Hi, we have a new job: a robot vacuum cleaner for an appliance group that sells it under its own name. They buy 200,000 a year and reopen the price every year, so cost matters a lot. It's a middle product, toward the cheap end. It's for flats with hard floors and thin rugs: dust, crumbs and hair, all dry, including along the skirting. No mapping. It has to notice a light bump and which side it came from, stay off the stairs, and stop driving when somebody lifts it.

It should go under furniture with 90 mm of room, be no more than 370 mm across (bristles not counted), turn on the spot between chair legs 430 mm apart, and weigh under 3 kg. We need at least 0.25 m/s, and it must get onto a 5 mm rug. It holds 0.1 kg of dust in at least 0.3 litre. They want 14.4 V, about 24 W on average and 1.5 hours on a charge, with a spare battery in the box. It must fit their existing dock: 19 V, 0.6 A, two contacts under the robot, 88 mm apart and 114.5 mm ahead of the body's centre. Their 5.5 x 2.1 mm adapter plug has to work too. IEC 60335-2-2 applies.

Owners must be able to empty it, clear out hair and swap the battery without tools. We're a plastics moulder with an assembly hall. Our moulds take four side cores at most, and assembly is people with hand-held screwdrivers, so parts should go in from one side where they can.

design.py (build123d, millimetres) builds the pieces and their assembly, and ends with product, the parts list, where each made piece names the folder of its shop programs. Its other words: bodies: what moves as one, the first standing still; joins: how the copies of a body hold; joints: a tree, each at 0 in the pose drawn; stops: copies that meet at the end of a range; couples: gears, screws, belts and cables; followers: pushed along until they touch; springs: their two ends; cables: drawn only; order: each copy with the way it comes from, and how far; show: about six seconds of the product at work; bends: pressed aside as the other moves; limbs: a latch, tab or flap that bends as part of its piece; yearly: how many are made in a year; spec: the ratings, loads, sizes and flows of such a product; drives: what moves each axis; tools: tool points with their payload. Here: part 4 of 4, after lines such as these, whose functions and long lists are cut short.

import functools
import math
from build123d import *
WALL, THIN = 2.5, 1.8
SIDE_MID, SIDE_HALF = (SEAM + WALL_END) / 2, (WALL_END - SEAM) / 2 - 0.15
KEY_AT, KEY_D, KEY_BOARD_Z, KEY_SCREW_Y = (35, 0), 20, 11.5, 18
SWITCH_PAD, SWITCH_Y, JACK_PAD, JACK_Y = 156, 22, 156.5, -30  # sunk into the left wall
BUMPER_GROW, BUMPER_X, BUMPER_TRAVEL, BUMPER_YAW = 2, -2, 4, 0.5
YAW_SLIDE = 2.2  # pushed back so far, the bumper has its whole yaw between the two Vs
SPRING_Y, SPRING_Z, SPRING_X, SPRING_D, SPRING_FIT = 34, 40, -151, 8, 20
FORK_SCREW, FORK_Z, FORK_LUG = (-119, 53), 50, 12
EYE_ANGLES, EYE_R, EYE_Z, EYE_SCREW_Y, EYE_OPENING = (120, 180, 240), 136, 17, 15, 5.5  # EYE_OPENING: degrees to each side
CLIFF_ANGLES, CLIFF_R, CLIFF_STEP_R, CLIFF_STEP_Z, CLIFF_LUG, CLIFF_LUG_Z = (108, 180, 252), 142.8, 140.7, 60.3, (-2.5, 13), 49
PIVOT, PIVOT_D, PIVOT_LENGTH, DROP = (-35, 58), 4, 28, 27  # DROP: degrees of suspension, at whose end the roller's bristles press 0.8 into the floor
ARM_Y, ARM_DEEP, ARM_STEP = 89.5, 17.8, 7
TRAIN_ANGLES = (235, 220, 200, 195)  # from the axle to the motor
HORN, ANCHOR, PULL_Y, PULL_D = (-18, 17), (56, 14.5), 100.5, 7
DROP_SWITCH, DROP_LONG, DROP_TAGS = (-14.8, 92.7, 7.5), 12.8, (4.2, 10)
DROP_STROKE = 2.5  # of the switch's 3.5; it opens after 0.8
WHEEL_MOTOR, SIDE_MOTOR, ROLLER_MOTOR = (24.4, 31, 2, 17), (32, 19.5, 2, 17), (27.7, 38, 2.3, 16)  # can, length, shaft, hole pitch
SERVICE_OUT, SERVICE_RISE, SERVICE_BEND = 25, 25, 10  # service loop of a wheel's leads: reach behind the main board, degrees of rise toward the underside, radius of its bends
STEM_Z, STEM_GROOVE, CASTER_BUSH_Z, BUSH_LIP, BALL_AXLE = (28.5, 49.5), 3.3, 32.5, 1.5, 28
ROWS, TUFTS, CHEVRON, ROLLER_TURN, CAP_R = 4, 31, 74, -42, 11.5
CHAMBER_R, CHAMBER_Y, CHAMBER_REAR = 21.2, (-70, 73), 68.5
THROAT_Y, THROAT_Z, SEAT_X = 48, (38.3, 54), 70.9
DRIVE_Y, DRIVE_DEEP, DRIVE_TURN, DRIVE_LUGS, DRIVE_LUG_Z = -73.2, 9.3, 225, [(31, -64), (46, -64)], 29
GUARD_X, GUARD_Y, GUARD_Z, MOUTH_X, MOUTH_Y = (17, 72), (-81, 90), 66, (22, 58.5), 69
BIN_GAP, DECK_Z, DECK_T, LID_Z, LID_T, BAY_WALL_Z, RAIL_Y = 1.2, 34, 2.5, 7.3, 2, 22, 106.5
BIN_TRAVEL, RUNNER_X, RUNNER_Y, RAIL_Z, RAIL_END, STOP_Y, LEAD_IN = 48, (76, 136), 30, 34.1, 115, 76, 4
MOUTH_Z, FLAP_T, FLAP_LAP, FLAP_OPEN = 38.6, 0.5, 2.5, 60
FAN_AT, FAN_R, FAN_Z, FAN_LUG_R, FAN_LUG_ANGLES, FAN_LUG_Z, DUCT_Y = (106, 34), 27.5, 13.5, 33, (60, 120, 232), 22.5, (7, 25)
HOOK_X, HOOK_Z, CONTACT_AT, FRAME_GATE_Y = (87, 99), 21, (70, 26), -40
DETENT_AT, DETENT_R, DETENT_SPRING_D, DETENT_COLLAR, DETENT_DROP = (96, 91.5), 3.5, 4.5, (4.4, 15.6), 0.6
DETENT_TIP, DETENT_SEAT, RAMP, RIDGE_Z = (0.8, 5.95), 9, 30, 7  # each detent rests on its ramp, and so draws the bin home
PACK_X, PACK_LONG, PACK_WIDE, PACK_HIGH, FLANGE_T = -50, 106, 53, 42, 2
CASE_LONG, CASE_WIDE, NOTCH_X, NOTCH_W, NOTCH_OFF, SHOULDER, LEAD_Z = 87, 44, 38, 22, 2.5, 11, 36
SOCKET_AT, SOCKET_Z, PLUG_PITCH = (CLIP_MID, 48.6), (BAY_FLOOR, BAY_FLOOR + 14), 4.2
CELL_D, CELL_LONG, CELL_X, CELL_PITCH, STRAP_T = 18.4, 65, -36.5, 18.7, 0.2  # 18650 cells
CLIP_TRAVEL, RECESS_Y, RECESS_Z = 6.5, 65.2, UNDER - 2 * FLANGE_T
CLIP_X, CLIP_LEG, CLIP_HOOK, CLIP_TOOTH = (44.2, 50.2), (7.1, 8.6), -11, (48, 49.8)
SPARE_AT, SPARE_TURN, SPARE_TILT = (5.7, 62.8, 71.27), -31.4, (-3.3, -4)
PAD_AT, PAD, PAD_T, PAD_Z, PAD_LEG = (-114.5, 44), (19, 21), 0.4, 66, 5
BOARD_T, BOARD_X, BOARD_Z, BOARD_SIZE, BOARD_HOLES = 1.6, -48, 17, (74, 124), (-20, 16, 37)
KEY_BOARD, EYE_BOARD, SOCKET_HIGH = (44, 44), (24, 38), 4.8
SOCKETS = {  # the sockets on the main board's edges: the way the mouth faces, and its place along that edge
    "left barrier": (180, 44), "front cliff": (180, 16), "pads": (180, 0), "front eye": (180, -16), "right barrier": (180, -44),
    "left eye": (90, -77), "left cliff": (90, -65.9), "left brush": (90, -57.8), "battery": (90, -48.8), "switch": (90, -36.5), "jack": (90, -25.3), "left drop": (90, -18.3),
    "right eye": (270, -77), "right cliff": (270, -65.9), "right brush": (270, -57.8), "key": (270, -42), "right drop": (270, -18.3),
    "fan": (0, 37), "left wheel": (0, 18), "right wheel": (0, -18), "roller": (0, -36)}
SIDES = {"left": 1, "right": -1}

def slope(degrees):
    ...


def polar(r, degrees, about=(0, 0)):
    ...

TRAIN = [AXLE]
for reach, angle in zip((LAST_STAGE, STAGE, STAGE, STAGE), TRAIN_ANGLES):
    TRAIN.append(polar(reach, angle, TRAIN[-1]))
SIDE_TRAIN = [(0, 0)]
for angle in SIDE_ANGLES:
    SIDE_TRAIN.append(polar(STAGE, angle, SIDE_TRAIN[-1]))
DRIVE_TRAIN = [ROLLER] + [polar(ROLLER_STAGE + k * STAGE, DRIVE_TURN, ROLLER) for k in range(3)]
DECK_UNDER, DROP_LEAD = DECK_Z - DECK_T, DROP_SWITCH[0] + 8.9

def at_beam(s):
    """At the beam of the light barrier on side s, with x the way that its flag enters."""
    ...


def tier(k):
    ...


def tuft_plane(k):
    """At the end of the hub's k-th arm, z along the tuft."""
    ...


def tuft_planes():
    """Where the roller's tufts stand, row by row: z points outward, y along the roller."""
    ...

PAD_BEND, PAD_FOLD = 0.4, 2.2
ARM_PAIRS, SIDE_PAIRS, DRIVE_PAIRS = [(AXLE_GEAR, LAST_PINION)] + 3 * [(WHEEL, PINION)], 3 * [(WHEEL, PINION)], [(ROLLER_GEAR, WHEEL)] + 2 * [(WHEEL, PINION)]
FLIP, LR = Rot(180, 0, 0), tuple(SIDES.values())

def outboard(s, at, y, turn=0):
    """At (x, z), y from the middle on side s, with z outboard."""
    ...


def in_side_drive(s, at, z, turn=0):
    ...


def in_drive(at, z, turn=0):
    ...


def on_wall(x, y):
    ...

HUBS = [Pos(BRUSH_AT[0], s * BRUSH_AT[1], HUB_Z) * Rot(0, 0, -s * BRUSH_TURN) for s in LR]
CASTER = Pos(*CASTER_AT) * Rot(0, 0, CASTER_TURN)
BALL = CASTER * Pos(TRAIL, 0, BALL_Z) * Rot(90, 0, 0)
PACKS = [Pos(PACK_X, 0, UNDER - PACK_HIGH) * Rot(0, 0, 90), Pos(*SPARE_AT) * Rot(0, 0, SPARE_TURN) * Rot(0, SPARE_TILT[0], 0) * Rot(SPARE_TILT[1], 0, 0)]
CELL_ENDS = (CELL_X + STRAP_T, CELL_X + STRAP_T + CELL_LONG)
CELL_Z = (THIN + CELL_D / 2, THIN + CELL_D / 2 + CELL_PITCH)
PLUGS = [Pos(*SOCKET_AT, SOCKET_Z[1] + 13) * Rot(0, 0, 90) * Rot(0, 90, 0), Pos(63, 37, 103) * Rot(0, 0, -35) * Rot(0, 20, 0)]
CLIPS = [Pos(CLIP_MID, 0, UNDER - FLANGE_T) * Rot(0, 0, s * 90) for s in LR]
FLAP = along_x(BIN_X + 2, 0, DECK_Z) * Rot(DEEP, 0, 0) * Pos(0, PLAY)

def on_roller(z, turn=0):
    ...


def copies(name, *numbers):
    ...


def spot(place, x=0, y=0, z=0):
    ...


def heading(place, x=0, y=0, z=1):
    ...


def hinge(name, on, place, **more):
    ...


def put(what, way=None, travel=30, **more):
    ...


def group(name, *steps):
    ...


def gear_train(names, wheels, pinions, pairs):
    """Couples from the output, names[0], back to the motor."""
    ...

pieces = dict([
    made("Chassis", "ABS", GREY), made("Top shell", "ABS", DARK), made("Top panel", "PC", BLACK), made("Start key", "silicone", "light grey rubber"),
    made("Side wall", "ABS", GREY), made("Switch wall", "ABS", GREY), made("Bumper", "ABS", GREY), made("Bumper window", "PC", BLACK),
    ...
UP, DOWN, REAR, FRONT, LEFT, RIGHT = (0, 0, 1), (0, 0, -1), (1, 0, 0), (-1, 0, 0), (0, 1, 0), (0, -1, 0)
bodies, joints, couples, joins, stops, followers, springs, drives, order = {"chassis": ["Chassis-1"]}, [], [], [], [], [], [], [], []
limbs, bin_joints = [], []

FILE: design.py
for n, (side, s) in enumerate(SIDES.items(), 1):
    # drive wheel: 53 : 1 through four stages, on a sprung arm
    out, inward, a, b = (0, s, 0), (0, -s, 0), 2 * n - 1, 2 * n
    arm, cover, housing = (f"{side.title()} {part}-1" for part in ("arm", "arm cover", "wheel housing"))
    names = [f"{side} {part}" for part in ("wheel", "third gear", "second gear", "first gear", "wheel rotor")]
    gears = [f"Axle gear-{n}", f"Last cluster gear-{n}", f"Cluster gear-{b}", f"Cluster gear-{a}", f"Motor pinion-{n}"]
    gear_pins, lid_screws = [*copies("Gear pin 18", a, b), f"Gear pin 14-{n + 4}"], copies("Small screw", 3 * n - 2, 3 * n - 1, 3 * n)
    bodies[f"{side} suspension"] = [arm, cover, f"Wheel motor-{n}", *copies("Wheel motor screw", a, b), *gear_pins, *copies("Axle bush", a, b), *lid_screws]
    bodies.update({name: [gear] for name, gear in zip(names, gears)})
    bodies[names[0]] += [f"Axle-{n}", f"Wheel hub-{n}", f"Tyre-{n}"]
    bodies[names[4]] += [f"Wheel motor shaft-{n}"]
    bodies[f"{side} drop switch"] = [f"Drop switch plunger-{n}"]
    joints += [hinge(f"{side} suspension", "chassis", outboard(1, PIVOT, s * PULL_Y), range=[0, DROP])]
    joints += [hinge(name, f"{side} suspension", outboard(1, at, s * (ARM_Y + tier(max(3 - k, 0)) + 1))) for k, (name, at) in enumerate(zip(names, TRAIN))]
    joints += [{"name": f"{side} drop switch", "type": "slide", "on": "chassis", "moves": f"{side} drop switch", "at": [DROP_SWITCH[0], s * DROP_SWITCH[1], HORN[1]], "axis": FRONT, "range": [0, DROP_STROKE]}]
    followers += [{"joint": f"{side} drop switch", "between": [f"Drop switch plunger-{n}", arm], "toward": 1}]
    couples += gear_train(names, gears, gears[1:], ARM_PAIRS)
    stops += [{"joint": f"{side} suspension", "at": 0, "between": [cover, "Chassis-1"]}, {"joint": f"{side} suspension", "at": DROP, "between": [cover, housing]}]
    springs += [{"copy": f"Wheel spring-{n}", "from": [f"{side} suspension", [HORN[0] + 2.03, s * PULL_Y, HORN[1]]], "to": ["chassis", [ANCHOR[0] - 2.07, s * PULL_Y, ANCHOR[1]]]}]
    drives += [{"joint": names[0], "by": [f"Wheel motor-{n}", f"Wheel motor shaft-{n}"], "rated": 0.1, "peak": 0.4, "speed": 500}]
    joins += [[x, y, "press"] for x, y in [*((pin, arm) for pin in gear_pins), (f"Axle bush-{a}", arm), (f"Axle bush-{b}", cover), (gears[4], f"Wheel motor shaft-{n}"), (gears[0], f"Axle-{n}"),
                                           (f"Wheel hub-{n}", f"Axle-{n}"), (f"Pivot pin-{n}", housing)]]
    joins += [[f"Tyre-{n}", f"Wheel hub-{n}", "overmould"]]
    order += [
        group(f"{side} axle", put(f"Axle-{n}"), put(gears[0], inward)), group(f"{side} cover", put(cover), put(f"Axle bush-{b}", inward)), group(f"{side} rim", put(f"Wheel hub-{n}"), put(f"Tyre-{n}", inward)),
        group(f"{side} gear arm", put(arm), put([f"Wheel motor-{n}", f"Wheel motor shaft-{n}"], inward), put(copies("Wheel motor screw", a, b), out), put([gears[4], *gear_pins, f"Axle bush-{a}"], out),
              *(put(gear, out) for gear in gears[3:0:-1]), put(f"@{side} axle", out), put(f"@{side} cover", out), put(lid_screws, out), put(f"@{side} rim", out)),
        group(f"{side} wheel module", put(housing), put(f"@{side} gear arm", path=[[5.5, 0, 0.5], [0, 0, 70]]), put(f"Pivot pin-{n}", out),
              put([f"Drop switch-{n}", f"Drop switch plunger-{n}"], DOWN), put(f"Wheel spring-{n}", DOWN))]

    # side brush: 22.7 : 1 through three stages
    names = [f"{side} {part}" for part in ("brush", "brush second gear", "brush first gear", "brush rotor")]
    gears = [f"Spindle gear-{n}", f"Cluster gear-{b + 4}", f"Cluster gear-{a + 4}", f"Motor pinion-{n + 2}"]
    gear_pins, tufts = [*copies("Gear pin 14", a, b), f"Gear pin 12-{n}"], copies("Tuft", 3 * n - 2, 3 * n - 1, 3 * n)
    bodies.update({name: [gear] for name, gear in zip(names, gears)})
    bodies[names[0]] += [f"Brush hub-{n}", *tufts]
    bodies[names[3]] += [f"Brush motor shaft-{n}"]
    # the brushes turn with the robot on its wheels; past a dropped wheel their bristles would bend
    joints += [hinge(name, "chassis", in_side_drive(s, at, tier(max(2 - k, 0)) + 1), **({} if k else {"after": {f"{side} suspension": DROP}})) for k, (name, at) in enumerate(zip(names, SIDE_TRAIN))]
    couples += gear_train(names, gears, gears[1:], SIDE_PAIRS)
    drives += [{"joint": names[0], "by": [f"Brush motor-{n}", f"Brush motor shaft-{n}"], "rated": 0.025, "peak": 0.1, "speed": 900}]
    joins += [*([pin, f"Side gear case-{n}", "press"] for pin in gear_pins), [gears[3], f"Brush motor shaft-{n}", "press"], *([t, f"Brush hub-{n}", "glue"] for t in tufts), [f"Brush hub-{n}", gears[0], "snap"]]
    order += [
        group(f"{side} brush drive", put(f"Side gear case-{n}"), put([f"Brush motor-{n}", f"Brush motor shaft-{n}"], DOWN), put(copies("Motor screw", a, b), UP), put([gears[3], *gear_pins], UP),
              *(put(gear, UP) for gear in gears[2::-1]), put(f"Side gear lid-{n}", UP), put(f"Small screw-{6 + n}", UP)),
        group(f"{side} side brush", put(f"Brush hub-{n}"), *(put(t, heading(HUBS[n - 1] * Location(tuft_plane(k))), 15) for k, t in enumerate(tufts)))]

    cells, straps, pack = copies("Cell", *range(4 * n - 3, 4 * n + 1)), copies("Cell strap", 3 * n - 2, 3 * n - 1, 3 * n), PACKS[n - 1]
    joins += [[straps[k], cells[c], "weld"] for k, c in ((0, 0), (0, 2), (1, 1), (1, 3), (2, 0), (2, 3))] + [[f"Battery plate-{n}", f"Battery case-{n}", "weld"], [f"Protection board-{n}", f"Battery case-{n}", "glue"]]
    order += [
        group(f"cell block {n}", put(cells[0]), *(put(cell, heading(pack, 1, 0, 0), 70) for cell in cells[1:]), put(straps[:2], heading(pack, -1, 0, 0)), put(straps[2], heading(pack, 1, 0, 0))),
        group(f"pack {n}", put(f"Battery case-{n}"), put(f"@cell block {n}", heading(pack), 45), put(f"Protection board-{n}", heading(pack), 45), put(f"Battery plate-{n}", heading(pack)))]
    springs += [{"copy": f"Bumper spring-{n}", "from": ["bumper", [SPRING_X, s * SPRING_Y, SPRING_Z]], "to": ["chassis", [SPRING_X + SPRING_FIT, s * SPRING_Y, SPRING_Z]]}]
    joins += [[f"Charging pad-{n}", "Chassis-1", "stake"]]

    # battery latch: it slides outward to free the pack, and its legs click into the rails when it is shut
    latch, clip_name = f"{side} latch", f"Battery clip-{n}"
    bodies[latch] = [clip_name]
    joints += [{"name": latch, "type": "slide", "on": "chassis", "moves": latch, "at": spot(CLIPS[n - 1], CLIP_X[1]), "axis": out, "range": [0, CLIP_TRAVEL], "holds_by": [clip_name, "Chassis-1"]}]
    stops += [{"joint": latch, "at": 0, "between": [clip_name, "Battery plate-1"]}, {"joint": latch, "at": CLIP_TRAVEL, "between": [f"{latch} near leg", "Chassis-1"]}]
    for leg, k in (("near", 1), ("far", -1)):
        box = [[CLIP_X[0] - 1, min(k * 6, k * 11), CLIP_HOOK - 3], [CLIP_X[1] + 1, max(k * 6, k * 11), -FLANGE_T]]
        limbs += [{"name": f"{latch} {leg} leg", "of": clip_name, "box": box, "at": spot(CLIPS[n - 1], CLIP_X[0], k * sum(CLIP_LEG) / 2, -FLANGE_T), "axis": heading(CLIPS[n - 1], -k, 0, 0), "range": [0, 4]}]
        followers += [{"joint": f"{latch} {leg} leg", "between": [f"{latch} {leg} leg", "Chassis-1"], "toward": -1}]

    # bin detent: 3.9 N on a ramp of 30 degrees
    catch, at = f"{side} bin detent", (DETENT_AT[0], s * DETENT_AT[1])
    bodies[catch] = [f"Bin detent-{n}"]
    bin_joints += [{"name": catch, "type": "slide", "on": "bin", "moves": catch, "at": [*at, 10], "axis": UP, "range": [-DETENT_DROP, 1.5]}]
    followers += [{"joint": catch, "between": [f"Bin detent-{n}", "Top shell-1"], "toward": -1}]
    springs += [{"copy": f"Detent spring-{n}", "from": [catch, [*at, DETENT_SEAT]], "to": ["bin", [*at, DECK_UNDER]]}]

# roller: 5.7 : 1 through two stages and an idler
names, gears, tufts = ["roller", "roller idler", "roller first gear", "roller rotor"], ["Roller gear-1", "Idler gear-1", "Cluster gear-9", "Roller pinion-1"], copies("Roller tuft", *range(1, ROWS * TUFTS + 1))
bodies.update({name: [gear] for name, gear in zip(names, gears)})
bodies["roller"] += ["Roller tube-1", *tufts, "Drive cap-1", "Idle cap-1", "Roller pin-1", "Big bearing inner ring-1", "Small bearing inner ring-1"]
bodies["roller rotor"] += ["Roller motor shaft-1"]
joints += [hinge(name, "chassis", outboard(1, at, DRIVE_Y - tier(k < 2) - 1)) for k, (name, at) in enumerate(zip(names, DRIVE_TRAIN))]
couples += gear_train(names, gears, gears[1:], DRIVE_PAIRS)

bodies.update({
    "caster swivel": ["Caster turret-1", "Caster stem-1", "Caster clip-1", "Caster axle-1"], "caster ball": copies("Ball half", 1, 2), "bumper": ["Bumper-1", "Bumper window-1"],
    "bin": ["Fan deck-1", "Dust tub-1", "Bin lid-1", "Lid gasket-1", "Rear wall-1", "Filter frame-1", "Filter foam-1", "Pleated filter-1", "Blower-1", "Fan contact pads-1", "Inlet flap-1",
            *copies("Case screw", *range(15, 21)), *copies("Wall screw", 1, 2, 3, 4)],
    "fan": ["Impeller-1"],
    "battery": ["Battery case-1", "Battery plate-1", *copies("Cell", 1, 2, 3, 4), *copies("Cell strap", 1, 2, 3), "Protection board-1"],
    "spare battery": ["Battery case-2", "Battery plate-2", *copies("Cell", 5, 6, 7, 8), *copies("Cell strap", 4, 5, 6), "Protection board-2", "Battery plug-2"]})
joints += [
    hinge("caster swivel", "chassis", CASTER * Pos(0, 0, CASTER_BUSH_Z + 5)), hinge("caster ball", "caster swivel", BALL), hinge("fan", "bin", Pos(*FAN_AT, FAN_Z + 9)),
    # the bumper floats: a hit pushes it back, and one from the side swings it about its nose as well
    {"name": "bumper", "type": "turn-slide", "on": "chassis", "moves": "bumper", "at": [SPRING_X, 0, SPRING_Z], "axis": REAR, "about": UP,
     "range": {"slide": [0, BUMPER_TRAVEL], "turn": [-BUMPER_YAW, BUMPER_YAW]}, "after": {"bumper.slide": YAW_SLIDE}},
    # the bin is pulled right out: its runners leave the rails at 61
    {"name": "bin", "type": "slide", "on": "chassis", "moves": "bin", "at": [100, 0, DECK_Z], "axis": REAR, "range": [0, BIN_TRAVEL], "comes_out": True, "holds_by": ["Bin detent-1", "Top shell-1"]},
    *bin_joints,
    # the pack lifts out once the brushes are turned aside and both latches are open
    {"name": "battery", "type": "slide", "on": "chassis", "moves": "battery", "at": spot(PACKS[0]), "axis": UP, "range": [0, PACK_HIGH - FLANGE_T - SHOULDER - 2], "comes_out": True,
     "after": {f"{side} {part}": to for side, s in SIDES.items() for part, to in (("brush", s * 60), ("latch", CLIP_TRAVEL))}, "holds_by": ["Battery clip-1", "Battery plate-1"]},
    {"name": "spare battery", "type": "slide", "on": "chassis", "moves": "spare battery", "at": SPARE_AT, "axis": UP, "range": [0, 80], "loose": True}]
limbs += [{"name": "inlet flap", "of": "Inlet flap-1", "box": [[-THROAT_Y - 5, MOUTH_Z - DECK_Z, -1], [THROAT_Y + 5, 30, 2]], "at": spot(FLAP, 0, MOUTH_Z - DECK_Z, FLAP_T / 2), "axis": LEFT, "range": [0, FLAP_OPEN]}]
stops += [{"joint": "bumper.slide", "at": at, "between": ["Bumper-1", "Chassis-1"]} for at in (0, BUMPER_TRAVEL)] + [{"joint": "bin", "at": 0, "between": ["Bin lid-1", "Top shell-1"]}]
drives += [{"joint": "roller", "by": ["Roller motor-1", "Roller motor shaft-1"], "rated": 0.04, "peak": 0.15, "speed": 7000},
           {"joint": "fan", "by": ["Blower-1", "Impeller-1"], "rated": 0.005, "peak": 0.01, "speed": 102000}]
joins += [
    ["Top panel-1", "Top shell-1", "glue"], ["Bumper window-1", "Bumper-1", "glue"], ["Throat gasket-1", "Chassis-1", "glue"], ["Fan contact pads-1", "Fan deck-1", "glue"],
    ["Drive cap-1", "Roller tube-1", "glue"], ["Idle cap-1", "Roller tube-1", "glue"], *([tuft, "Roller tube-1", "press"] for tuft in tufts), ["Inlet flap-1", "Dust tub-1", "glue"],
    ["Ball half-1", "Ball half-2", "weld"], ["Guard-1", "Chassis-1", "snap"], ["Dust tub-1", "Fan deck-1", "snap"], ["Filter frame-1", "Fan deck-1", "snap"], ["Main switch-1", "Switch wall-1", "snap"], ["Lid gasket-1", "Bin lid-1", "glue"],
    ["Battery socket-1", "Chassis-1", "rests"],  # on a flying lead, it is drawn out of its niche after the pack
    *([a, b, "press"] for a, b in [
        ("Caster bush-1", "Chassis-1"), ("Caster stem-1", "Caster turret-1"), ("Caster axle-1", "Caster turret-1"), ("Gear pin 10-1", "Roller gear case-1"),
        ("Gear pin 10-2", "Roller gear case-1"), ("Roller pinion-1", "Roller motor shaft-1"), ("Roller pin-1", "Idle cap-1"),
        ("Big bearing-1", "Roller gear case-1"), ("Small bearing-1", "Roller gear lid-1")]),
    ["Battery plug-1", "Battery socket-1", "press"]]  # keyed and latched as sold
order += [
    group("roller lid", put("Roller gear lid-1"), put(["Small bearing-1", "Small bearing inner ring-1"], LEFT)),
    group("roller drive", put("Roller gear case-1"), put(["Roller motor-1", "Roller motor shaft-1"], LEFT, 50), put(copies("Motor screw", 5, 6), RIGHT), put([gears[3], *copies("Gear pin 10", 1, 2)], RIGHT),
          put(["Big bearing-1", "Big bearing inner ring-1"], RIGHT), put(gears[2], RIGHT), put(gears[0], RIGHT), put(gears[1], RIGHT), put("@roller lid", RIGHT), put(copies("Small screw", 9, 10, 11), RIGHT)),
    group("roller brush", put("Roller tube-1"), *(put(tuft, heading(on_roller(0) * Location(plane)), 12) for tuft, plane in zip(tufts, tuft_planes())),
          put("Drive cap-1", RIGHT), put("Idle cap-1", LEFT), put("Bearing block-1", LEFT), put("Roller pin-1", LEFT)),
    group("guard", put("Guard-1"), put("Scraper-1", path=[[-1, 0, -1], [-5, 0, -11], [0, 0, -20]]), put("Clamp strip-1", DOWN), put(copies("Small screw", 12, 13, 14, 15), UP)),
    group("ball", put("Ball half-1"), put("Ball half-2", heading(BALL, 0, 0, -1))),
    group("caster", put("Caster turret-1"), put("Caster stem-1", DOWN), put("Caster clip-1", DOWN), put("@ball", UP), put("Caster axle-1", heading(BALL), 45)),
    group("bumper", put("Bumper-1"), put("Bumper window-1", FRONT, 150), put(copies("Bumper spring", 1, 2), REAR)),
    group("switch wall", put("Switch wall-1"), put(["Main switch-1", "Charging jack-1"], heading(on_wall(0, 0))), put("Jack nut-1", heading(on_wall(0, 0), 0, 0, -1))),
    group("top", put("Top shell-1"), put("Top panel-1", DOWN), put("Start key-1", UP), put(["Key board-1", *copies("Eye board", 1, 2, 3)], UP), put(copies("Small screw", *range(23, 31)), UP)),
    group("lid", put("Bin lid-1"), put("Lid gasket-1", UP)), group("tub", put("Dust tub-1"), put("Inlet flap-1", path=[[5, 0, 0], [0, 0, -40]])),
    group("bin", put("Fan deck-1"), put("Fan contact pads-1", FRONT), put(["Blower-1", "Impeller-1"], DOWN), put(copies("Case screw", 15, 16, 17), DOWN), put(copies("Detent spring", 1, 2), DOWN), put(copies("Bin detent", 1, 2), DOWN),
          put("@lid", DOWN), put(copies("Case screw", 18, 19, 20), DOWN), put("Rear wall-1", REAR, 60), put(copies("Wall screw", 1, 2, 3, 4), DOWN, 40),
          put("Pleated filter-1", UP, 50), put("Filter foam-1", UP, 50), put("Filter frame-1", UP, 50), put("@tub", UP, 50)),
    put("Chassis-1"), put([*copies("Charging pad", 1, 2), "Caster bush-1"], UP, 40), put("@caster", UP, 50), put("Throat gasket-1", REAR, 90), put("Battery socket-1", UP, 50),
    put([*copies("Cliff sensor", 1, 2, 3), "Fan contact pins-1"], DOWN, 50), put(copies("Small screw", 18, 19, 20), DOWN),
    put("@left wheel module", DOWN, 100), put("@right wheel module", DOWN, 100), put(copies("Case screw", *range(7, 13)), DOWN, 50),
    put("@left brush drive", DOWN, 60), put("@right brush drive", DOWN, 60), put(copies("Long screw", 1, 2, 3, 4), DOWN, 50), put("@roller drive", DOWN, 70), put(copies("Case screw", 13, 14), DOWN),
    put("Main board-1", DOWN), put(copies("Small screw", 31, 32, 33, 34), DOWN), put("@bumper", DOWN, 70), put(copies("Washer screw", 1, 2, 3, 4), DOWN, 50),
    *(put(f"Light barrier-{n}", path=[[3 * v for v in heading(at_beam(s), 1, 0, 0)], [0, 0, -55]]) for n, s in enumerate(LR, 1)), put(copies("Small screw", 21, 22), DOWN),
    put("Side wall-1", (*polar(1, -SIDE_MID), 0)), put("@switch wall", (*polar(1, SIDE_MID), 0)), put(copies("Small screw", 16, 17), UP),
    put("@bin", REAR, 90), put("@top", DOWN), put(copies("Case screw", *range(1, 7)), UP, 60),
    put("@roller brush", path=[[0, 5.6, 0], [0, 0, 50]]), put("@guard", UP, turn={"at": [GUARD_X[0], 0, GUARD_Z], "axis": RIGHT, "angle": 40}),
    *(put(f"Battery clip-{n}", path=[[0, -6 * s, 0], [0, 0, 25]]) for n, s in enumerate(LR, 1)), put("Battery plug-1", path=[[0, 0, 10], [0, -20, 0], [0, 0, 40]]),
    put("@pack 1", UP, 50, aside={f"Battery clip-{n}": [0, s * CLIP_TRAVEL, 0] for n, s in enumerate(LR, 1)}),
    put("@left side brush", UP), put("@right side brush", UP), put("@pack 2", UP, 50), put("Battery plug-2", UP)]


# ---------------------------------------------------------------- wiring
def lead(d, finish, *corners, body="chassis", moving=None, bend=0):
    """A wire through corners, bent to four diameters or the wider radius bend where there is room.
    Its first bend moves with the body named in moving, and its second then hangs free as a loop."""
    p = [Vector(*corner) for corner in corners]
    ways = [(b - a).normalized() for a, b in zip(p, p[1:])]
    wanted = [0, *(max(4 * d, bend) * slope(u.get_angle(v) / 2) for u, v in zip(ways, ways[1:])), 0]
    room = [min(1, ((b - a).length - 0.2) / max(r + s, 0.1)) for a, b, r, s in zip(p, p[1:], wanted, wanted[1:])]
    stations = [(p[0], ways[0])]
    for k in range(1, len(p) - 1):
        run = wanted[k] * min(room[k - 1], room[k])
        stations += [(p[k] - ways[k - 1] * run, ways[k - 1]), (p[k] + ways[k] * run, ways[k])]
    stations += [(p[-1], ways[-1])]
    if moving:
        stations = stations[:3] + stations[5:]
    return {"d": d, "finish": f"{finish} plastic", "through": [[moving if moving and k < 3 else body, [round(v, 2) for v in at], [round(v, 3) for v in way]] for k, (at, way) in enumerate(stations)]}


def to_socket(name, out, pin=0):
    """The last two corners of a wire: out in front of a socket of the main board, and in its mouth."""
    facing, place = SOCKETS[name]
    edge = (place + pin, BOARD_SIZE[1] / 2 * (1 if facing == 90 else -1)) if facing % 180 else (BOARD_X + BOARD_SIZE[0] / 2 * (-1 if facing else 1), place + pin)
    return [(*polar(reach, facing, edge), BOARD_Z - BOARD_T - SOCKET_HIGH / 2) for reach in (out, -1)]


def wheel_lead(side, d, finish, up, pin):
    """A wire from the plug on a wheel motor's tail to the main board, with a service loop that takes up the arm's swing."""
    x, y, z = spot(outboard(SIDES[side], TRAIN[4], ARM_Y, TRAIN_ANGLES[3]), -8.8, 0, -WHEEL_MOTOR[1] - 5.6)
    foot, mouth = to_socket(f"{side} wheel", SERVICE_OUT, pin)
    crown = (foot[0], foot[1], z + up + (foot[0] - x) * slope(SERVICE_RISE))
    return lead(d, finish, (x, y, z + up), (x, foot[1], z + up), crown, foot, mouth, moving=f"{side} suspension", bend=SERVICE_BEND)


# Rails: battery, 4S lithium-ion, 14.4 V (12 to 16.8), 1.7 A at work and 4.8 A with every drive at its limit: protection board (8 A), lead and plug (9 A),
#        Micro-Fit sockets (8.5 A), a 6.3 A fuse and the main switch lie before all loads.
#        logic, 3.3 V, 0.3 A, from the step-down converter on the main board, which battery and charge input feed through a diode each.
#        charge, 19 V, 0.6 A, from the pads or the jack, through a diode each, into a BQ24650 charger: 0.49 A, then 16.8 V until the current has fallen to a tenth.
#        It starts by itself, also on a flat pack; a thermistor under the bay and the controller can stop it.
# Wheel motors: a DRV8870 bridge each, limited to 0.6 A (0.4 N m at the wheel), on two wires; their Hall encoders go to the controller in a four-core cable.
# Brush motors (limited to 0.22 A, 0.1 N m at the brush) and roller motor (2 A): a DRV8870 each, on two wires; the controller reads each shunt and stops a stalled drive.
# Blower (1 A, over the bin's contacts): a low-side MOSFET and a flyback diode, on two wires.
# Drop switches, on two wires each, open in the last 2.4 degrees of drop and cut the wheel bridges.
# Eye boards (remote receiver and infrared obstacle sensor, five cores each) and key board (four): controller inputs. Their cables lie in loops, so that the top lifts 150.
# Cliff sensors and light barriers: controller inputs, each on its own three-core cable.
POLES, cables = ((1, "red"), (-1, "black")), []
SLACK_Z = BOARD_Z + 3.6  # 70 mm of the battery's lead lie looped between board and bay
EYE_MOUTH = (EYE_R - EYE_BOARD[0] / 2 + 1, 0, EYE_Z + BOARD_T + SOCKET_HIGH / 2)
LOOP_Z = 10  # the loops lie between the top shell's ribs and the boards

for n, (side, s) in enumerate(SIDES.items()):
    eye, cliff_foot = Rot(0, 0, s * EYE_ANGLES[0]), spot(Rot(0, 0, s * CLIFF_ANGLES[0]), CLIFF_R - 3, 0, CLIFF_LUG_Z - 1.6)
    tags = sorted((spot(in_side_drive(s, SIDE_TRAIN[3], 0), 0, k * (SIDE_MOTOR[0] / 2 - 3.25), -SIDE_MOTOR[1] - 1.5) for k in LR), reverse=True)
    tab = (PAD_AT[0] + PAD[0] / 2 - 2, s * PAD_AT[1], PAD_Z - WALL - PAD_BEND - PAD_T)
    cables += [
        *(wheel_lead(side, *wire) for wire in ((1.1, "red", -3.5 * s, 5), (1.1, "black", -1.5 * s, 3), (2.2, "grey", 2 * s, -2))),  # both sockets have the same pinout, so the leads are not mirrored
        lead(1.8, "grey", *(spot(at_beam(s), x, 0, FORK_Z - 8) for x in (8.5, 22)), *to_socket(f"{side} barrier", 18)),
        lead(2.4, "grey", spot(eye, *EYE_MOUTH), spot(eye, EYE_MOUTH[0] - 14, 0, EYE_MOUTH[2]), (-84, s * 87.5, EYE_MOUTH[2]),
             *((x, s * y, LOOP_Z) for x, y in ((-112, 92), (-136, 52), (-116, 42), (-100, 78))), *to_socket(f"{side} eye", 16)),
        lead(1.6, "grey", cliff_foot, (*cliff_foot[:2], 13), *to_socket(f"{side} cliff", 38)),
        lead(1.1, "red", tags[0], (*tags[0][:2], 13), to_socket(f"{side} brush", 0, 1)[1]),
        lead(1.1, "black", tags[1], (-72, s * 74, 17), *to_socket(f"{side} brush", 12, -1)),
        lead(1.3, POLES[n][1], tab, (*tab[:2], 26), *to_socket("pads", 14, s)),
        *(lead(1, "white", (DROP_LEAD, s * (DROP_SWITCH[1] - 0.45), DROP_SWITCH[2] + z + 0.25), (DROP_LEAD, s * (77 + k), DROP_SWITCH[2] + z + 0.25), *to_socket(f"{side} drop", 14 + k, -0.6 * k))
          for z, k in zip(DROP_TAGS, (-1, 1)))]
    # inside each pack: the cells' taps to the protection board, then the lead to the plug; the two end taps are soldered to welded tabs
    pack, body, taps = PACKS[n], ("battery", "spare battery")[n], CELL_ENDS[1] + STRAP_T + 1.95
    for k, colour in POLES:
        waist, start = sum(CELL_Z) / 2, (taps + 3.6, NOTCH_OFF + k * 0.9, LEAD_Z)
        cables += [
            lead(0.8, "blue", *(spot(pack, *at) for at in ((CELL_X - 0.3, k * (CELL_PITCH / 2 - 3), waist), (CELL_X - 0.3, k, waist), (taps, k, waist))), body=body),
            lead(1.3, colour, spot(pack, CELL_ENDS[1], -k * CELL_PITCH / 2, CELL_Z[1]), spot(pack, taps, -k * CELL_PITCH / 2, CELL_Z[1]), body=body),
            lead(1.6, colour, spot(pack, *start), spot(pack, (SOCKET_AT[1], CASE_LONG / 2 + 8)[n], *start[1:]), *([spot(PLUGS[n], -5, k * 1.3, 0)] if n else []), spot(PLUGS[n], 0, k * 0.9, 0), body=body)]
        if not n:  # its plug stays in the niche
            cables[-1]["through"][-1][0] = "chassis"
    cables += [lead(0.8, "blue", spot(pack, CELL_ENDS[1] + STRAP_T, 0, CELL_Z[0]), spot(pack, taps, 0, CELL_Z[0]), body=body)]

for k, colour in POLES:
    blade, jack = spot(on_wall(SWITCH_PAD, SWITCH_Y), k * 3.5, -2.4, -15), spot(on_wall(JACK_PAD, JACK_Y), k * 1.2, -3, -11)
    tag = spot(in_drive(DRIVE_TRAIN[3], 0, DRIVE_TURN), 0, k * (ROLLER_MOTOR[0] / 2 - 3.25), -ROLLER_MOTOR[1] - 1.5)
    trunk = lambda out, z: [(-30, 140 + out, z), (-53 - out, 118, z), (-53 - out, 88, z)]  # round the left wheel housing
    pin_y, blower = CONTACT_AT[0] + 3 * k, (*polar(FAN_R, 146, FAN_AT), CONTACT_AT[1] + 2 * k)
    cables += [
        lead(1.6, "red", blade, (*blade[:2], 14.5 - k), (8, 142, 14.5 - k), *trunk(0, 14.5 - k), *to_socket("switch", 11, 1.5 * (k - 1))),
        lead(1.3, colour, jack, (*jack[:2], 10.5 - 0.8 * k), (64, 140, 10.5 - 0.8 * k), *trunk(0, 10.5 - 0.8 * k), *to_socket("jack", 14, k)),
        lead(1.6, colour, (SOCKET_AT[0] - k, SOCKET_AT[1], SOCKET_Z[0]), (SOCKET_AT[0] - k, SOCKET_AT[1], SLACK_Z), (SOCKET_AT[0] - 5 - k, 8 - k, SLACK_Z),
             (SOCKET_AT[0] + 8 + k, 8 - k, SLACK_Z), (SOCKET_AT[0] + 8 + k, 50, SLACK_Z), (SOCKETS["battery"][1] + 1.5 * k, 71.5, SLACK_Z + 4), *to_socket("battery", 9.5, 1.5 * k)),
        lead(1.4, colour, tag, (tag[0], -26, tag[2]), (1 + k, -27, 16), *to_socket("roller", 7.5 + k, k)),
        lead(1.3, colour, (SEAT_X - 4, pin_y, CONTACT_AT[1]), (50, pin_y, CONTACT_AT[1]), *to_socket("fan", 25, 1.25 * (k - 1))),
        lead(1, colour, (SEAT_X + 8, pin_y, CONTACT_AT[1]), (SEAT_X + 12.7 + 0.9 * k, pin_y, CONTACT_AT[1]), (SEAT_X + 10, 56, blower[2]), blower, body="bin")]
cables += [
    lead(1.6, "grey", (3 - CLIFF_R, 4, CLIFF_LUG_Z - 1.6), (3 - CLIFF_R, 4, 31), (-120, 16, 29), *to_socket("front cliff", 14)),
    lead(2.4, "grey", (-EYE_MOUTH[0], 0, EYE_MOUTH[2]), (-111, 0, EYE_MOUTH[2]), *((x, y, LOOP_Z) for x, y in ((-111, 34), (-131, 34), (-131, -34), (-111, -34))), *to_socket("front eye", 19)),
    lead(2.2, "grey", *((x, y, KEY_BOARD_Z - SOCKET_HIGH / 2) for x, y in ((KEY_AT[0] - KEY_BOARD[0] / 2 + 1, 0), (3, 0), (3, -30), (52, -30), (52, -75), (-28, -75))), *to_socket("key", 13))]
product = {
    "name": "Robot vacuum cleaner", "yearly": 200000, "pieces": pieces, "bodies": bodies, "joins": joins, "joints": joints, "stops": stops, "couples": couples, "followers": followers, "limbs": limbs,
    "tools": [{"on": "Dust tub-1", "at": [105, 0, THROAT_Z[1]], "payload_kg": 0.1}],  # a full load of dust
    "springs": springs, "drives": drives, "cables": cables, "order": order,
    "bends": [["Caster clip-1", "Caster bush-1"]],
    "show": [
        {"move": {"spare battery": 80}, "seconds": 0.6}, {"move": {"left suspension": DROP, "right suspension": DROP}, "seconds": 0.7},
        {"move": {"left wheel": 540, "right wheel": 540, "left brush": 900, "right brush": -900, "roller": 2160, "fan": 7200, "caster ball": 1080}, "seconds": 2, "steady": True},
        {"move": {"bumper.slide": YAW_SLIDE, "bumper.turn": -BUMPER_YAW}, "seconds": 0.3}, {"move": {"bumper.slide": BUMPER_TRAVEL, "bumper.turn": 0}, "seconds": 0.2},
        {"move": {"bumper.slide": 0, "left wheel": 360, "right wheel": 720, "left brush": 1440, "right brush": -1440, "roller": 3600, "fan": 10800, "caster swivel": 180}, "seconds": 1.2, "steady": True},
        {"move": {"bin": BIN_TRAVEL}, "seconds": 0.7}, {"move": {"bin": 0}, "seconds": 0.6}],
    "spec": {"grams": 2750, "volts": 14.4, "watts": 24, "run_hours": 1.5,
             "flows": [{"of": "air", "bar": 0.01, "in": [CHAMBER_REAR - 3, 0, sum(THROAT_Z) / 2], "out": [FAN_AT[0] + 38, sum(DUCT_Y) / 2, FAN_LUG_Z], "open": {"inlet flap": FLAP_OPEN}, "bore": 12}]},
}
